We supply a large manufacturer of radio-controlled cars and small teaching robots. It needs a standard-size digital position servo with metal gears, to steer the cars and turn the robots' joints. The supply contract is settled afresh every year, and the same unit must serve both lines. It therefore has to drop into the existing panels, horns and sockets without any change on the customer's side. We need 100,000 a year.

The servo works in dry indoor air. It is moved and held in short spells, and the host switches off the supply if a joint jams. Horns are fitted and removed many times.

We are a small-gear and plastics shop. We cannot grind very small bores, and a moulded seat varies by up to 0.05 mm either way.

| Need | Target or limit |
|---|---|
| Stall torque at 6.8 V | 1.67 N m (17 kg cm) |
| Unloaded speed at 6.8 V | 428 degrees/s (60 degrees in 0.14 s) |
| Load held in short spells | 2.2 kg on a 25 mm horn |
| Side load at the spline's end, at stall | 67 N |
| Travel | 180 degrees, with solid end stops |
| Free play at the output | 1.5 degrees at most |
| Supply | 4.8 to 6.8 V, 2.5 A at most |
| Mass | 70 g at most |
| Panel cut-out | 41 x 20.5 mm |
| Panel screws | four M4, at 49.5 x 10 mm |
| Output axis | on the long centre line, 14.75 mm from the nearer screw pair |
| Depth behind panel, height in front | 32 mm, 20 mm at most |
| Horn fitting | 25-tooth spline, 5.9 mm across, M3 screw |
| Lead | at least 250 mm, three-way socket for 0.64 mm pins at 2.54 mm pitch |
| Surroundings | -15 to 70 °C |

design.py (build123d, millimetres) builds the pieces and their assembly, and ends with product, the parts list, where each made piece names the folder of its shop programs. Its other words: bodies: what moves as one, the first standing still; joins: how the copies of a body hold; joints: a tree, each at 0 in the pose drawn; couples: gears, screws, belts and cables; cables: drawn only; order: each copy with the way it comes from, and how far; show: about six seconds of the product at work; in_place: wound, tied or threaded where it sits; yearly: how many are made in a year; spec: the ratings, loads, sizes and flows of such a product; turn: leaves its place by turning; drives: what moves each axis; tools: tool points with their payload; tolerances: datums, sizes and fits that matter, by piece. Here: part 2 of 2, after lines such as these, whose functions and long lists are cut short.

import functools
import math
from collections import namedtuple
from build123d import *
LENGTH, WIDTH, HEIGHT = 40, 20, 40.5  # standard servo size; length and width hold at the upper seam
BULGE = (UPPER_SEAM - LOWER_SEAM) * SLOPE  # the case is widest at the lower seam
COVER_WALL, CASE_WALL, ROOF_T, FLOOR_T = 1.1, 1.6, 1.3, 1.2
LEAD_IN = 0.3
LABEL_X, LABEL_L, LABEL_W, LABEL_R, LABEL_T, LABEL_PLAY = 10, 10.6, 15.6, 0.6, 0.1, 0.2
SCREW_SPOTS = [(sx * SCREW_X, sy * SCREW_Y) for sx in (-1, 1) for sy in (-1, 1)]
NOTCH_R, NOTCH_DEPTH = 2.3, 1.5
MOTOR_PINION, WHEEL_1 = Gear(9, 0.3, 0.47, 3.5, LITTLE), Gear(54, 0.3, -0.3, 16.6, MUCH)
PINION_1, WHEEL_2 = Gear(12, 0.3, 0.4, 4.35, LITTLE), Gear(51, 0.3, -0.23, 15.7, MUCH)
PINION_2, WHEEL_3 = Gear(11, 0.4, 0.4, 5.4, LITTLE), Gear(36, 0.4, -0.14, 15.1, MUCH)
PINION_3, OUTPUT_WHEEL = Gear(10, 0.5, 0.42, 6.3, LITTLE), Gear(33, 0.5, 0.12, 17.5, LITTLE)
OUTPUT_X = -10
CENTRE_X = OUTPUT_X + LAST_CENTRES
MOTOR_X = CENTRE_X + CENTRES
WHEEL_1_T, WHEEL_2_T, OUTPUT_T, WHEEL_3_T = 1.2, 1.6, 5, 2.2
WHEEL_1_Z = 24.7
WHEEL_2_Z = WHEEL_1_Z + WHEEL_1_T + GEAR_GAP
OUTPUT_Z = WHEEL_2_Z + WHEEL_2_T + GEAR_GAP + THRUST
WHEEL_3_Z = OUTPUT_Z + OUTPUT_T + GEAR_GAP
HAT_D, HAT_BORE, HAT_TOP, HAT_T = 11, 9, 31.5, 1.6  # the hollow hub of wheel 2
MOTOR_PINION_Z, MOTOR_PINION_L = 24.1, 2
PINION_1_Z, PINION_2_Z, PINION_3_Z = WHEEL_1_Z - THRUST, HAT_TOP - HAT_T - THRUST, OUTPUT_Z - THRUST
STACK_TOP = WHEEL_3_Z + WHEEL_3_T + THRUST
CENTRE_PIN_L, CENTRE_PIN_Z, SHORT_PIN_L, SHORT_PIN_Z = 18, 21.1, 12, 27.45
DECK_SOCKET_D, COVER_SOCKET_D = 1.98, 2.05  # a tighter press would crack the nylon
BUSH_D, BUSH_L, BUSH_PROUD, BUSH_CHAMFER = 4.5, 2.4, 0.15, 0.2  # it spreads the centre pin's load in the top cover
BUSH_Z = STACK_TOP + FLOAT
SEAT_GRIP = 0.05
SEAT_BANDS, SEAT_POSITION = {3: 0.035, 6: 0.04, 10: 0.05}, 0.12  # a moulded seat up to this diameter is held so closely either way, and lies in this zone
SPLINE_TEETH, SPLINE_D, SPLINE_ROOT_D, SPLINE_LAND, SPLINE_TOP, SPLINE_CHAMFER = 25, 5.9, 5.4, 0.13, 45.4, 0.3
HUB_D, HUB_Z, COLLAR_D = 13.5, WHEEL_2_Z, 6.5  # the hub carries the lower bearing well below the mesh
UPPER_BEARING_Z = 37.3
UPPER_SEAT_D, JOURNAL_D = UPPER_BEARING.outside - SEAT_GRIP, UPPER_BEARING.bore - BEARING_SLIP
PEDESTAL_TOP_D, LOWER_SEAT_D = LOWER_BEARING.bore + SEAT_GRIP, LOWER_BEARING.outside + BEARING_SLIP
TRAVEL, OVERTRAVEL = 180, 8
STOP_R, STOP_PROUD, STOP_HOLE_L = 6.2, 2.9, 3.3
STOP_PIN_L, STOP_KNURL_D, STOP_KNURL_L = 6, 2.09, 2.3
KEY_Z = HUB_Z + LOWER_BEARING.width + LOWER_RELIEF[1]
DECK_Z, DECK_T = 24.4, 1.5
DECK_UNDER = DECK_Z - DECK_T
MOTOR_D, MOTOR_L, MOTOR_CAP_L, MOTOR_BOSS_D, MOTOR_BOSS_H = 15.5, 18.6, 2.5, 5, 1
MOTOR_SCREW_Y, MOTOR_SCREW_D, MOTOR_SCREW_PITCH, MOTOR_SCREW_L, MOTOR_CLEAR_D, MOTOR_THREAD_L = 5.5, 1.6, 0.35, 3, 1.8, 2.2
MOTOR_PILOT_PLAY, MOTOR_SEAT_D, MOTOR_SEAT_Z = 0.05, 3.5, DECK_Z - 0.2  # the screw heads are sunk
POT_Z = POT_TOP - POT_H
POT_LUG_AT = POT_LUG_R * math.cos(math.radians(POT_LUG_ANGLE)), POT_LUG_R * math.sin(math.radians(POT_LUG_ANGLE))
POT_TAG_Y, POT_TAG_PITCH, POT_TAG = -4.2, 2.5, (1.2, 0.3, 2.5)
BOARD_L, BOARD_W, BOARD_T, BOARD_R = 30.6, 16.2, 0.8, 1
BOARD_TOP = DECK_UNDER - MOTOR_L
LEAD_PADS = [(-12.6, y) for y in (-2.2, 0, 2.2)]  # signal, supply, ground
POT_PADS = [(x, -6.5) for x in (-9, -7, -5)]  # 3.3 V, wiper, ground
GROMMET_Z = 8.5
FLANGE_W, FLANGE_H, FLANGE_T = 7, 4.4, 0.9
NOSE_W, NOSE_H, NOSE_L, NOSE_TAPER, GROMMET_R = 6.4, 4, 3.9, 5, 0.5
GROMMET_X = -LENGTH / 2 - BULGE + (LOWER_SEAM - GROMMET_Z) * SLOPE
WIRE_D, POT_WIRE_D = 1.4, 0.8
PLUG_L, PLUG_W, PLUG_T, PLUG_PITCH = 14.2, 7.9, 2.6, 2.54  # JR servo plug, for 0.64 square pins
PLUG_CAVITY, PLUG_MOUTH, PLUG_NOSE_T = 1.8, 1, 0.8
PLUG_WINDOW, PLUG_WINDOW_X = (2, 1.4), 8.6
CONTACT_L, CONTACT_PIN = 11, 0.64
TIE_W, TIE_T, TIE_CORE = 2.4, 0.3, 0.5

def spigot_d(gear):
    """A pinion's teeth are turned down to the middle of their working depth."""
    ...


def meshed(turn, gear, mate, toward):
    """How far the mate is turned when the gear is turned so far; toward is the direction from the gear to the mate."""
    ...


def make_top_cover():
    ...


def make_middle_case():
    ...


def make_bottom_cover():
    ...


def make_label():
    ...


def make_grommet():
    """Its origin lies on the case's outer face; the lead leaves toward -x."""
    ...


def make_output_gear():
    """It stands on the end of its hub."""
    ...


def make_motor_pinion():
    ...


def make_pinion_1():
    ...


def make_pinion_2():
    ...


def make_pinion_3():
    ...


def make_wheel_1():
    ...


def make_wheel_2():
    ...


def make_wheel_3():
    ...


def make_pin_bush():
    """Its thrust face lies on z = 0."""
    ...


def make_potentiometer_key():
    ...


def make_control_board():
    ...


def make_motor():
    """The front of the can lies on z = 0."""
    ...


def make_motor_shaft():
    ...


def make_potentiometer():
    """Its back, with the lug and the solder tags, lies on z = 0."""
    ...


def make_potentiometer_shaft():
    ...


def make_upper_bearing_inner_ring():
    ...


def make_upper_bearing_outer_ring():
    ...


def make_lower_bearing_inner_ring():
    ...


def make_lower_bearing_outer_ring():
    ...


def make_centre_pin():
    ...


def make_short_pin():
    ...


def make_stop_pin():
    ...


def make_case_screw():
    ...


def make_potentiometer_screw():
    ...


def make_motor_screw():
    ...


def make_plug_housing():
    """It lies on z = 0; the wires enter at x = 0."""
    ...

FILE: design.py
def make_plug_contact():
    """Crimp barrel at x = 0, socket at the far end, a latch underneath."""
    with BuildPart() as contact:
        Box(CONTACT_L, PLUG_CAVITY, PLUG_CAVITY, align=(Align.MIN, Align.CENTER, Align.CENTER))
        with BuildSketch(Plane.YZ):
            Circle(WIRE_D / 2)
        extrude(amount=CONTACT_L / 3, mode=Mode.SUBTRACT)
        with BuildSketch(Plane.YZ.offset(CONTACT_L)):
            Rectangle(CONTACT_PIN, CONTACT_PIN)
        extrude(amount=-0.6 * CONTACT_L, mode=Mode.SUBTRACT)
        with Locations((PLUG_WINDOW_X - PLUG_WINDOW[0] / 2 - (PLUG_L - PLUG_NOSE_T - CONTACT_L), 0, -PLUG_CAVITY / 2)):
            Box(PLUG_WINDOW[0] / 2, PLUG_MOUTH, LEAD_IN, align=(Align.MIN, Align.CENTER, Align.MAX))
    return contact.part


# The lead, folded in a hank beside the case. The hank's x runs along it from the tie, its z along the width of the flat lead.

LAY = Pos(0, 0, WIDTH / 2 + BULGE) * Rot(90, 0, 0)
HANK = Pos(-52, -21, 7) * Rot(0, 0, 57) * Rot(-27, 0, 0)
PLUG_AT = Pos(-52.2, -18, 0) * Rot(0, 0, 56)
HANK_PATH = [  # the red core: x, y, z, and how far the lead is twisted there
    (23.5, -9.6, -3.5, -130), (21.6, -4.1, -3.1, -95), (15.5, -1.4, -3, -65), (8.7, -0.6, -2.7, -35), (-0.3, -0.6, -0.5, -15), (-6.9, -6.3, 0.4, -10),  # from the grommet
    (-13.5, -9.4, -0.7, -5), (-16.7, -7.9, -0.6, -5), (-18.1, -4.9, -0.2, -5), (-16.9, -1.3, 0.2, -5), (-12.8, 0.7, 0.3, -5), (-6.7, -0.1, 0.5, -5), (-0.1, 0.8, 1, 0),  # inner loop
    (8.1, 0.1, 2.7, 0), (17.1, 0.7, 3.8, 5), (26.1, 2, 3.8, 10), (28.5, -0.1, 4.2, 10), (29.1, -3.4, 4.6, 10), (27.4, -6.3, 5.1, 10),  # upper loop
    (24.4, -7.4, 5.3, 10), (18.7, -5.3, 4.9, 5), (12.8, -2.5, 4.1, 0), (6.7, -1.5, 2.8, -5), (0.1, -2.7, 1.5, -5),
    (-8, -9, 0.6, -5), (-15.1, -10.7, -0.4, -5), (-19.5, -7.8, -0.3, -5), (-20.5, -3.9, 0.3, 0), (-18.8, -0.1, 0.6, 0), (-14.6, 2.3, 0.3, 5), (-7.9, 2.5, 0.1, 5), (-0.2, 2.4, 0.5, 5),  # middle loop
    (7, 1.8, 0.3, 5), (15, 1.4, -0.5, 10), (24.5, 1.9, -1, 10), (27.5, -0.8, -0.7, 10), (27.8, -4.1, -0.3, 10), (25.7, -7, 0.2, 10),  # lower loop
    (22.7, -7.8, 0.4, 10), (17.6, -6, 0.5, 5), (11.9, -3.6, 0.9, 0), (6.1, -2.8, 0.9, -5), (0.3, -4, 0.5, -5),
    (-7.8, -10.3, 0.2, -5), (-15.7, -12.1, -0.6, -5), (-20.6, -9.1, -0.5, -5), (-22.3, -4.1, 0.3, -5), (-20, 1.1, 0.9, -15), (-14.7, 4.4, 0.4, -30), (-8.5, 5, -1.5, -50), (-3.4, 4.5, -3, -75),  # outer loop, to the plug
]
TIE_LOOP = [(-5, -1), (2, -5.3), (6.5, -3.15), (2.5, 2), (0.9, 2.7), (-2.6, 3.2), (-5.3, 1.9)]  # the outermost cores under the tie: y, z
TIE_TAIL = [(-5.4, -1.8), (-6.6, -3.6), (-7.9, -3.2), (-7.7, 1)]
TIE_X = 0.3
CRIMP_L, LEAD_BEND_R = 1.5, 4.3


def spot(frame, *point):
    return (frame * Pos(*point)).position


def lead_core(k):
    """Points and directions along one core, from the board to its contact: k is -1 for the signal, 0 for the supply, 1 for ground."""
    pad_x, pad_y = LEAD_PADS[k + 1]
    out, up, into_plug = Vector(-1, 0, 0), Vector(0, -1, 0), PLUG_AT.x_axis.direction
    inside = [(spot(LAY, pad_x, -pad_y, GROMMET_Z - LEAD_BEND_R), up),
              *[(spot(LAY, x, -k * WIRE_D, GROMMET_Z), out) for x in (pad_x - LEAD_BEND_R, GROMMET_X + CASE_WALL, GROMMET_X - FLANGE_T)]]
    start = spot(LAY, GROMMET_X - FLANGE_T - NOSE_L, 0, GROMMET_Z)
    middle = [start, *[spot(HANK, *row[:3]) for row in HANK_PATH], spot(PLUG_AT, 0, 0, PLUG_T / 2)]
    points = [spot(LAY, GROMMET_X - FLANGE_T - NOSE_L, -k * WIRE_D, GROMMET_Z)]
    for before, here, after, row in zip(middle, middle[1:], middle[2:], HANK_PATH):
        along, across = (after - before).normalized(), (HANK * Rot(-row[3], 0, 0)).z_axis.direction
        points.append(here + (across - along * across.dot(along)).normalized() * (k * WIRE_D))
    points.append(spot(PLUG_AT, 0, -k * PLUG_PITCH, PLUG_T / 2))
    curve = Spline(*points, tangents=(out, into_plug), tangent_scalars=(1, 1))
    steps = round(curve.length / 2)
    crimp = spot(PLUG_AT, PLUG_L - PLUG_NOSE_T - CONTACT_L + CRIMP_L, -k * PLUG_PITCH, PLUG_T / 2)
    return [*inside, *[(curve @ (i / steps), curve % (i / steps)) for i in range(steps + 1)], (crimp, into_plug)]


def potentiometer_wire(k):
    """From a solder tag across the case to its hole in the board: the slack lets the board lift off the motor's tabs."""
    down, across, (pad_x, pad_y) = Vector(0, 1, 0), Vector(0, 0, 1), POT_PADS[k + 1]
    tag_x, tag_z, bend = OUTPUT_X + k * POT_TAG_PITCH, POT_Z - POT_TAG[2] + LEAD_IN, 4 * POT_WIRE_D
    way = [(tag_x, POT_TAG_Y, tag_z, down), (tag_x, POT_TAG_Y + bend, tag_z - bend, across), (pad_x, -pad_y - bend, tag_z - bend, across),
           (pad_x, -pad_y, tag_z - 2 * bend, down), (pad_x, -pad_y, BOARD_TOP - BOARD_T / 2, down)]
    return [(spot(LAY, x, y, z), direction) for x, y, z, direction in way]


def make_twist_tie():
    """A strip with a wire along its middle, wound round the hank, its twisted end turned up."""
    with BuildPart() as tie:
        for width, thickness in ((TIE_W, TIE_T), (TIE_CORE, TIE_CORE)):
            with BuildSketch(Plane.YZ.offset(TIE_X)):
                hank = Polygon(*TIE_LOOP, align=None, mode=Mode.PRIVATE)
                offset(hank, WIRE_D / 2 + thickness)
                offset(hank, WIRE_D / 2, mode=Mode.SUBTRACT)
            extrude(amount=width / 2, both=True)
            with BuildSketch(Plane.YZ.offset(TIE_X - TIE_W + TIE_CORE)):
                with BuildLine():
                    FilletPolyline(*TIE_TAIL, radius=TIE_CORE)
                    offset(amount=thickness / 2)
                make_face()
            extrude(amount=width / 2, both=True)
    return tie.part


# How far each gear is turned so that its teeth mesh; gear 3 hangs upside down
TURN_3 = meshed(0, OUTPUT_WHEEL, PINION_3, 0)
TURN_2 = meshed(TURN_3, WHEEL_3, PINION_2, 0)
TURN_1 = meshed(TURN_2, WHEEL_2, PINION_1, 180)
TURN_MOTOR = meshed(TURN_1, WHEEL_1, MOTOR_PINION, 0)
FLIP = Rot(180, 0, 0)


def at(x, y, z, turn=0):
    """A place in the upright case, as it lies."""
    return LAY * Pos(x, y, z) * Rot(0, 0, turn)


if __name__ == "__main__":
    case_screw, motor_screw, contact = make_case_screw(), make_motor_screw(), make_plug_contact()
    assembly = Compound(children=[
        LAY * make_middle_case(),  # Middle case-1
        LAY * make_top_cover(),  # Top cover-1
        LAY * make_bottom_cover(),  # Bottom cover-1
        *[at(x, y, NOTCH_DEPTH) * FLIP * case_screw for x, y in SCREW_SPOTS],  # Case screw
        at(LABEL_X, 0, HEIGHT - LABEL_T) * make_label(),  # Label-1
        at(OUTPUT_X, 0, HUB_Z) * make_output_gear(),  # Output gear-1
        at(OUTPUT_X - STOP_R, 0, OUTPUT_Z + OUTPUT_T + STOP_PROUD - STOP_PIN_L) * make_stop_pin(),  # Stop pin-1
        at(OUTPUT_X, 0, UPPER_BEARING_Z) * make_upper_bearing_inner_ring(),  # Upper bearing inner ring-1
        at(OUTPUT_X, 0, UPPER_BEARING_Z) * make_upper_bearing_outer_ring(),  # Upper bearing outer ring-1
        at(OUTPUT_X, 0, HUB_Z) * make_lower_bearing_inner_ring(),  # Lower bearing inner ring-1
        at(OUTPUT_X, 0, HUB_Z) * make_lower_bearing_outer_ring(),  # Lower bearing outer ring-1
        at(CENTRE_X, 0, CENTRE_PIN_Z) * make_centre_pin(),  # Centre pin-1
        at(MOTOR_X, 0, SHORT_PIN_Z) * make_short_pin(),  # Short pin-1
        at(CENTRE_X, 0, BUSH_Z) * make_pin_bush(),  # Pin bush-1
        at(CENTRE_X, 0, STACK_TOP, TURN_3) * FLIP * make_pinion_3(),  # Pinion 3-1
        at(CENTRE_X, 0, WHEEL_3_Z, TURN_3) * make_wheel_3(),  # Wheel 3-1
        at(MOTOR_X, 0, PINION_2_Z, TURN_2) * make_pinion_2(),  # Pinion 2-1
        at(MOTOR_X, 0, WHEEL_2_Z, TURN_2) * make_wheel_2(),  # Wheel 2-1
        at(CENTRE_X, 0, PINION_1_Z, TURN_1) * make_pinion_1(),  # Pinion 1-1
        at(CENTRE_X, 0, WHEEL_1_Z, TURN_1) * make_wheel_1(),  # Wheel 1-1
        at(MOTOR_X, 0, MOTOR_PINION_Z, TURN_MOTOR) * make_motor_pinion(),  # Motor pinion-1
        at(MOTOR_X, 0, DECK_UNDER) * make_motor(),  # Motor-1
        at(MOTOR_X, 0, DECK_UNDER) * make_motor_shaft(),  # Motor shaft-1
        *[at(MOTOR_X, y, MOTOR_SEAT_Z) * motor_screw for y in (-MOTOR_SCREW_Y, MOTOR_SCREW_Y)],  # Motor screw
        at(OUTPUT_X, 0, POT_Z) * make_potentiometer(),  # Potentiometer-1
        at(OUTPUT_X, 0, POT_Z) * make_potentiometer_shaft(),  # Potentiometer shaft-1
        at(OUTPUT_X, 0, KEY_Z) * make_potentiometer_key(),  # Potentiometer key-1
        at(OUTPUT_X + POT_LUG_AT[0], POT_LUG_AT[1], POT_Z) * FLIP * make_potentiometer_screw(),  # Potentiometer screw-1
        at(0, 0, BOARD_TOP) * FLIP * make_control_board(),  # Control board-1
        at(GROMMET_X, 0, GROMMET_Z) * make_grommet(),  # Grommet-1
        PLUG_AT * make_plug_housing(),  # Plug housing-1
        *[PLUG_AT * Pos(PLUG_L - PLUG_NOSE_T - CONTACT_L, k * PLUG_PITCH, PLUG_T / 2) * contact for k in (-1, 0, 1)],  # Plug contact
        HANK * make_twist_tie(),  # Twist tie-1
    ])

UP, DOWN, SIDEWAYS = [0, -1, 0], [0, 1, 0], [0, 0, 1]  # of the upright case
CASE_PLASTIC = {"material": "PA6-GF30", "finish": "black plastic"}
HARD_STEEL = {"material": "case-hardening steel 16MnCr5", "finish": "steel"}
BRASS = {"material": "brass C360", "finish": "brass"}
DOWEL = {"material": "hardened steel, 60 HRC", "finish": "ground steel"}
MOTOR = {"bought": "brushed DC motor 15.5 x 18.6, three-pole, knurled 1.2 shaft, 2.6 ohm, 6.8 V, 19700 rpm, stall 8.3 mN m at 2.6 A", "material": "steel", "finish": "zinc steel"}
POT = {"bought": "servo potentiometer 12 mm, 5k linear, 220 degrees, flatted shaft", "material": "steel"}
UPPER = {"bought": "ball bearing MR106ZZ 6 x 10 x 3, static rating 215 N", "material": "bearing steel", "finish": "steel"}
LOWER = {"bought": "ball bearing L-1150, open, 5 x 11 x 3, static rating 275 N", "material": "bearing steel", "finish": "steel"}
PLUG = {"bought": "servo lead plug, JR type, 3 contacts at 2.54 mm, 3 A"}  # it brings the supply and the command pulses
STALL_TORQUE, HORN_R = 1.67, 25  # N m at 6.8 V; the arm of a usual horn


def hinge(name, x, z, **more):
    return {"name": name, "type": "hinge", "on": "case", "moves": name, "at": spot(LAY, x, 0, z), "axis": UP, **more}


def gear_pair(follows, drive, its_pinion, pinion_copy, wheel, wheel_copy):
    return {"follows": follows, "drive": drive, "ratio": -wheel.teeth / its_pinion.teeth, "between": [pinion_copy, wheel_copy]}


def close_seat(x, z, d):
    """A moulded seat on the case's centre line, whose core pin is fitted at the mould's trial."""
    band = min(band for up_to, band in SEAT_BANDS.items() if d <= up_to)
    return {"at": [x, 0, z], "d": d, "size": [-band, band], "position": SEAT_POSITION}


def wire(d, colour, run):
    return {"d": d, "finish": colour, "through": [["case", point, direction] for point, direction in run]}


product = {
    "name": "Digital metal gear servo, standard size, 17 kg cm",
    "yearly": 100000,
    "pieces": {
        "Top cover": {"folder": "top_cover", **CASE_PLASTIC},
        "Middle case": {"folder": "middle_case", **CASE_PLASTIC},
        "Bottom cover": {"folder": "bottom_cover", **CASE_PLASTIC},
        "Label": {"folder": "label", "material": "PET", "finish": "#c8323c plastic"},
        "Grommet": {"folder": "grommet", "material": "rubber NBR", "finish": "black rubber"},
        "Output gear": {"folder": "output_gear", "material": "brass C260", "finish": "brass"},  # not annealed: its teeth need the hardness of the heading
        "Wheel 3": {"folder": "wheel_3", **HARD_STEEL},
        "Pinion 3": {"folder": "pinion_3", **HARD_STEEL},
        "Wheel 2": {"folder": "wheel_2", **BRASS},
        "Pinion 2": {"folder": "pinion_2", **HARD_STEEL},
        "Wheel 1": {"folder": "wheel_1", **BRASS},
        "Pinion 1": {"folder": "pinion_1", **HARD_STEEL},
        "Motor pinion": {"folder": "motor_pinion", **BRASS},
        "Pin bush": {"folder": "pin_bush", **BRASS},
        "Potentiometer key": {"folder": "potentiometer_key", "material": "PA6", "finish": "white plastic"},
        "Control board": {"folder": "control_board", "material": "FR4", "finish": "green"},
        "Motor": {**MOTOR, "grams": 15.5, "threads": [{"male": False, "d": MOTOR_SCREW_D, "pitch": MOTOR_SCREW_PITCH, "from": [0, y, 0], "to": [0, y, -MOTOR_THREAD_L]}
                                                      for y in (-MOTOR_SCREW_Y, MOTOR_SCREW_Y)]},
        "Motor shaft": {**MOTOR, "grams": 0.2},
        "Potentiometer": {**POT, "finish": "zinc steel", "grams": 1.6},
        "Potentiometer shaft": {**POT, "finish": "steel", "grams": 0.5},
        "Upper bearing inner ring": {**UPPER, "grams": 0.2},
        "Upper bearing outer ring": {**UPPER, "grams": 0.5},
        "Lower bearing inner ring": {**LOWER, "grams": 0.25},
        "Lower bearing outer ring": {**LOWER, "grams": 0.9},
        "Centre pin": {"bought": "hardened dowel pin 2 m6 x 18, steel, ISO 8734", **DOWEL, "grams": 0.44},
        "Short pin": {"bought": "hardened dowel pin 2 m6 x 12, steel, ISO 8734", **DOWEL, "grams": 0.3},
        "Stop pin": {"bought": "knurled pin 2 x 6, hardened steel", **DOWEL, "grams": 0.15},
        "Case screw": {"bought": "TAPPING 2x32", "finish": "blackened steel"},
        "Potentiometer screw": {"bought": "TAPPING 2x6"},
        "Motor screw": {"bought": "ISO7045 M1.6x3"},  # set with thread lock
        "Plug housing": {**PLUG, "material": "PA6", "finish": "black plastic", "grams": 0.2},
        "Plug contact": {**PLUG, "material": "brass", "finish": "brass", "grams": 0.07},
        "Twist tie": {"bought": "twist tie 2.4 wide, plastic strip on a soft wire", "material": "PVC", "finish": "white plastic", "grams": 0.1},
    },
    "bodies": {
        "case": ["Middle case-1"],
        "output": ["Output gear-1", "Stop pin-1", "Upper bearing inner ring-1", "Lower bearing outer ring-1", "Potentiometer key-1", "Potentiometer shaft-1"],
        "gear 3": ["Pinion 3-1", "Wheel 3-1"],
        "gear 2": ["Pinion 2-1", "Wheel 2-1"],
        "gear 1": ["Pinion 1-1", "Wheel 1-1"],
        "rotor": ["Motor shaft-1", "Motor pinion-1"],
    },
    "joins": [
        *[[f"Pinion {k}-1", f"Wheel {k}-1", "press"] for k in (1, 2, 3)],
        ["Motor pinion-1", "Motor shaft-1", "press"],
        ["Stop pin-1", "Output gear-1", "press"],
        ["Upper bearing outer ring-1", "Top cover-1", "press"],
        ["Lower bearing inner ring-1", "Middle case-1", "press"],
        ["Potentiometer key-1", "Output gear-1", "press"],
        ["Potentiometer shaft-1", "Potentiometer key-1", "press"],
        *[[pin, "Middle case-1", "press"] for pin in ("Centre pin-1", "Short pin-1")],
        ["Pin bush-1", "Top cover-1", "press"],
        ["Control board-1", "Motor-1", "solder"],
        ["Label-1", "Top cover-1", "glue"],
    ],
    "joints": [
        hinge("output", OUTPUT_X, UPPER_BEARING_Z, range=[-TRAVEL / 2, TRAVEL / 2]),  # as commanded; the stop pin meets its posts OVERTRAVEL further on
        hinge("gear 3", CENTRE_X, WHEEL_3_Z),
        hinge("gear 2", MOTOR_X, HAT_TOP),
        hinge("gear 1", CENTRE_X, WHEEL_2_Z),
        hinge("rotor", MOTOR_X, DECK_UNDER),
    ],
    "couples": [
        gear_pair("gear 3", "output", PINION_3, "Pinion 3-1", OUTPUT_WHEEL, "Output gear-1"),
        gear_pair("gear 2", "gear 3", PINION_2, "Pinion 2-1", WHEEL_3, "Wheel 3-1"),
        gear_pair("gear 1", "gear 2", PINION_1, "Pinion 1-1", WHEEL_2, "Wheel 2-1"),
        gear_pair("rotor", "gear 1", MOTOR_PINION, "Motor pinion-1", WHEEL_1, "Wheel 1-1"),
    ],
    # Peak is the stall torque and speed the unloaded one, both at 6.8 V: the bridge passes 2.5 A, the motor gives 7.9 mN m, and the greased train 78% of it.
    # Rated is a third of stall, in intermittent duty: as in servos of this class, nothing cuts out a stalled motor.
    "drives": [{"joint": "output", "by": ["Motor-1", "Motor shaft-1"], "rated": 0.55, "peak": STALL_TORQUE, "speed": 428, "brake": False}],
    "tools": [{"on": "Output gear-1", "at": spot(LAY, OUTPUT_X, 0, SPLINE_TOP), "payload_kg": 2.2}],  # it hangs on a horn, HORN_R off the axis
    # Supply: 4.8 to 6.8 V from the host, 5 mA idle and 2.5 A stalled, over the red and black cores (22 AWG) to J1 of the control board.
    # 3.3 V, about 3 mA: from the board's regulator, for the controller and the potentiometer. The controller needs its firmware
    # Motor: its two tabs are soldered into the board (M1), on a bridge of four MOSFETs (high sides 12 A, low sides 5 A from a 3 V gate), with dead time in hardware.
    # Potentiometer: three wires to the board (RV1); the controller reads its wiper. Command pulses: the white core.
    # There is no brake and no stop button: the host cuts the supply.
    "cables": [
        *[wire(WIRE_D, colour, lead_core(k)) for k, colour in ((-1, "white plastic"), (0, "#c81e2d plastic"), (1, "black plastic"))],
        *[wire(POT_WIRE_D, colour, potentiometer_wire(k)) for k, colour in ((-1, "red plastic"), (0, "blue plastic"), (1, "black plastic"))],
    ],
    "order": [
        {"put": ["Middle case-1"]},
        {"group": "gear 1", "steps": [{"put": ["Wheel 1-1"]}, {"put": ["Pinion 1-1"], "from": UP, "travel": 6}]},
        {"put": ["@gear 1"], "path": [[-2, -1, 0], [0, -15, 0]],  # its rim is tucked under the tower, then it is laid flat
         "turn": {"at": spot(LAY, CENTRE_X + WHEEL_1.tip / 2, 0, WHEEL_1_Z), "axis": SIDEWAYS, "angle": 20}},
        {"put": ["Centre pin-1", "Short pin-1"], "from": UP, "travel": 20},
        {"put": ["Lower bearing inner ring-1", "Lower bearing outer ring-1"], "from": UP, "travel": 15},  # pressed by its inner ring
        {"put": ["Potentiometer-1", "Potentiometer shaft-1"], "from": DOWN, "travel": 30},
        {"put": ["Potentiometer screw-1"], "from": DOWN, "travel": 20},
        {"group": "motor", "steps": [{"put": ["Motor-1", "Motor shaft-1"]}, {"put": ["Motor pinion-1"], "from": UP, "travel": 6}]},
        {"put": ["@motor"], "from": DOWN, "travel": 25},
        {"put": ["Motor screw-1", "Motor screw-2"], "from": UP, "travel": 20},
        {"group": "gear 2", "steps": [{"put": ["Wheel 2-1"]}, {"put": ["Pinion 2-1"], "from": UP, "travel": 6}]},
        {"put": ["@gear 2"], "from": UP, "travel": 15},
        {"group": "output", "steps": [
            {"put": ["Output gear-1"]},
            {"put": ["Stop pin-1"], "from": UP, "travel": 16},
            {"put": ["Potentiometer key-1"], "from": DOWN, "travel": 8}]},
        {"put": ["@output"], "from": UP, "travel": 15},  # with the stop pin toward the cable end; the potentiometer is centred, and backed from below
        {"group": "gear 3", "steps": [{"put": ["Wheel 3-1"]}, {"put": ["Pinion 3-1"], "from": DOWN, "travel": 6}]},
        {"put": ["@gear 3"], "from": UP, "travel": 20},
        {"group": "cover", "steps": [
            {"put": ["Top cover-1"]},
            {"put": ["Pin bush-1"], "from": DOWN, "travel": 14},
            {"put": ["Upper bearing inner ring-1", "Upper bearing outer ring-1"], "from": DOWN, "travel": 15}]},  # pressed by its outer ring
        {"put": ["@cover"], "from": UP, "travel": 22},
        {"put": ["Control board-1"], "from": DOWN, "travel": 10},
        # The lead comes with its plug crimped on; it is threaded through the grommet and soldered to the board before that goes in
        {"put": ["Grommet-1"], "from": DOWN, "travel": 12},
        {"put": ["Plug housing-1", "Plug contact-1", "Plug contact-2", "Plug contact-3"], "from": SIDEWAYS, "travel": 25},
        {"put": ["Bottom cover-1"], "from": DOWN, "travel": 15},
        {"put": [f"Case screw-{k}" for k in (1, 2, 3, 4)], "from": DOWN, "travel": 36},
        {"put": ["Label-1"], "from": UP, "travel": 10},
        {"put": ["Twist tie-1"], "in_place": "wound"},
    ],
    "show": [
        {"move": {"output": 90}, "seconds": 1.2},
        {"move": {"output": -90}, "seconds": 2},
        {"move": {"output": 45}, "seconds": 1.4},
        {"move": {"output": -30}, "seconds": 0.8},
        {"move": {"output": 0}, "seconds": 0.6},
    ],
    "tolerances": {
        "Top cover": {"features": [close_seat(OUTPUT_X, UPPER_BEARING_Z + 1, UPPER_SEAT_D), close_seat(CENTRE_X, BUSH_Z + 1, BUSH_D - SEAT_GRIP), close_seat(MOTOR_X, BUSH_Z + 1, COVER_SOCKET_D)]},
        "Middle case": {"features": [close_seat(OUTPUT_X, HUB_Z + 1, PEDESTAL_TOP_D), close_seat(CENTRE_X, CENTRE_PIN_Z + 1, DECK_SOCKET_D),
                                     close_seat(MOTOR_X, SHORT_PIN_Z + 1, DECK_SOCKET_D), close_seat(MOTOR_X, DECK_UNDER + DECK_T / 2, MOTOR_BOSS_D + MOTOR_PILOT_PLAY)]},
        # The broached seats run true with the teeth
        **{name: {"general": "ISO 2768-fH", "features": [{"at": [spigot_d(its_pinion) / 2, 0, z], "size": size, "position": 0.03}]}
           for name, its_pinion, z, size in (("Wheel 1", PINION_1, WHEEL_1_T / 2, "H7"), ("Wheel 2", PINION_2, HAT_TOP - WHEEL_2_Z - HAT_T / 2, "H7"),
                                             ("Wheel 3", PINION_3, WHEEL_3_T / 2, "JS9"))}},
    "spec": {"grams": 60, "volts": 6.8, "watts": 17, "celsius": [-15, 70], "mates": [["Output gear-1", "M3"]],  # the watts are those at stall
             "loads": [{"joint": "output", "newton_metres": STALL_TORQUE},
                       {"on": "Output gear-1", "newtons": round(1000 * STALL_TORQUE / HORN_R), "way": [0, 0, -1], "at": spot(LAY, OUTPUT_X, 0, SPLINE_TOP)}]},
}
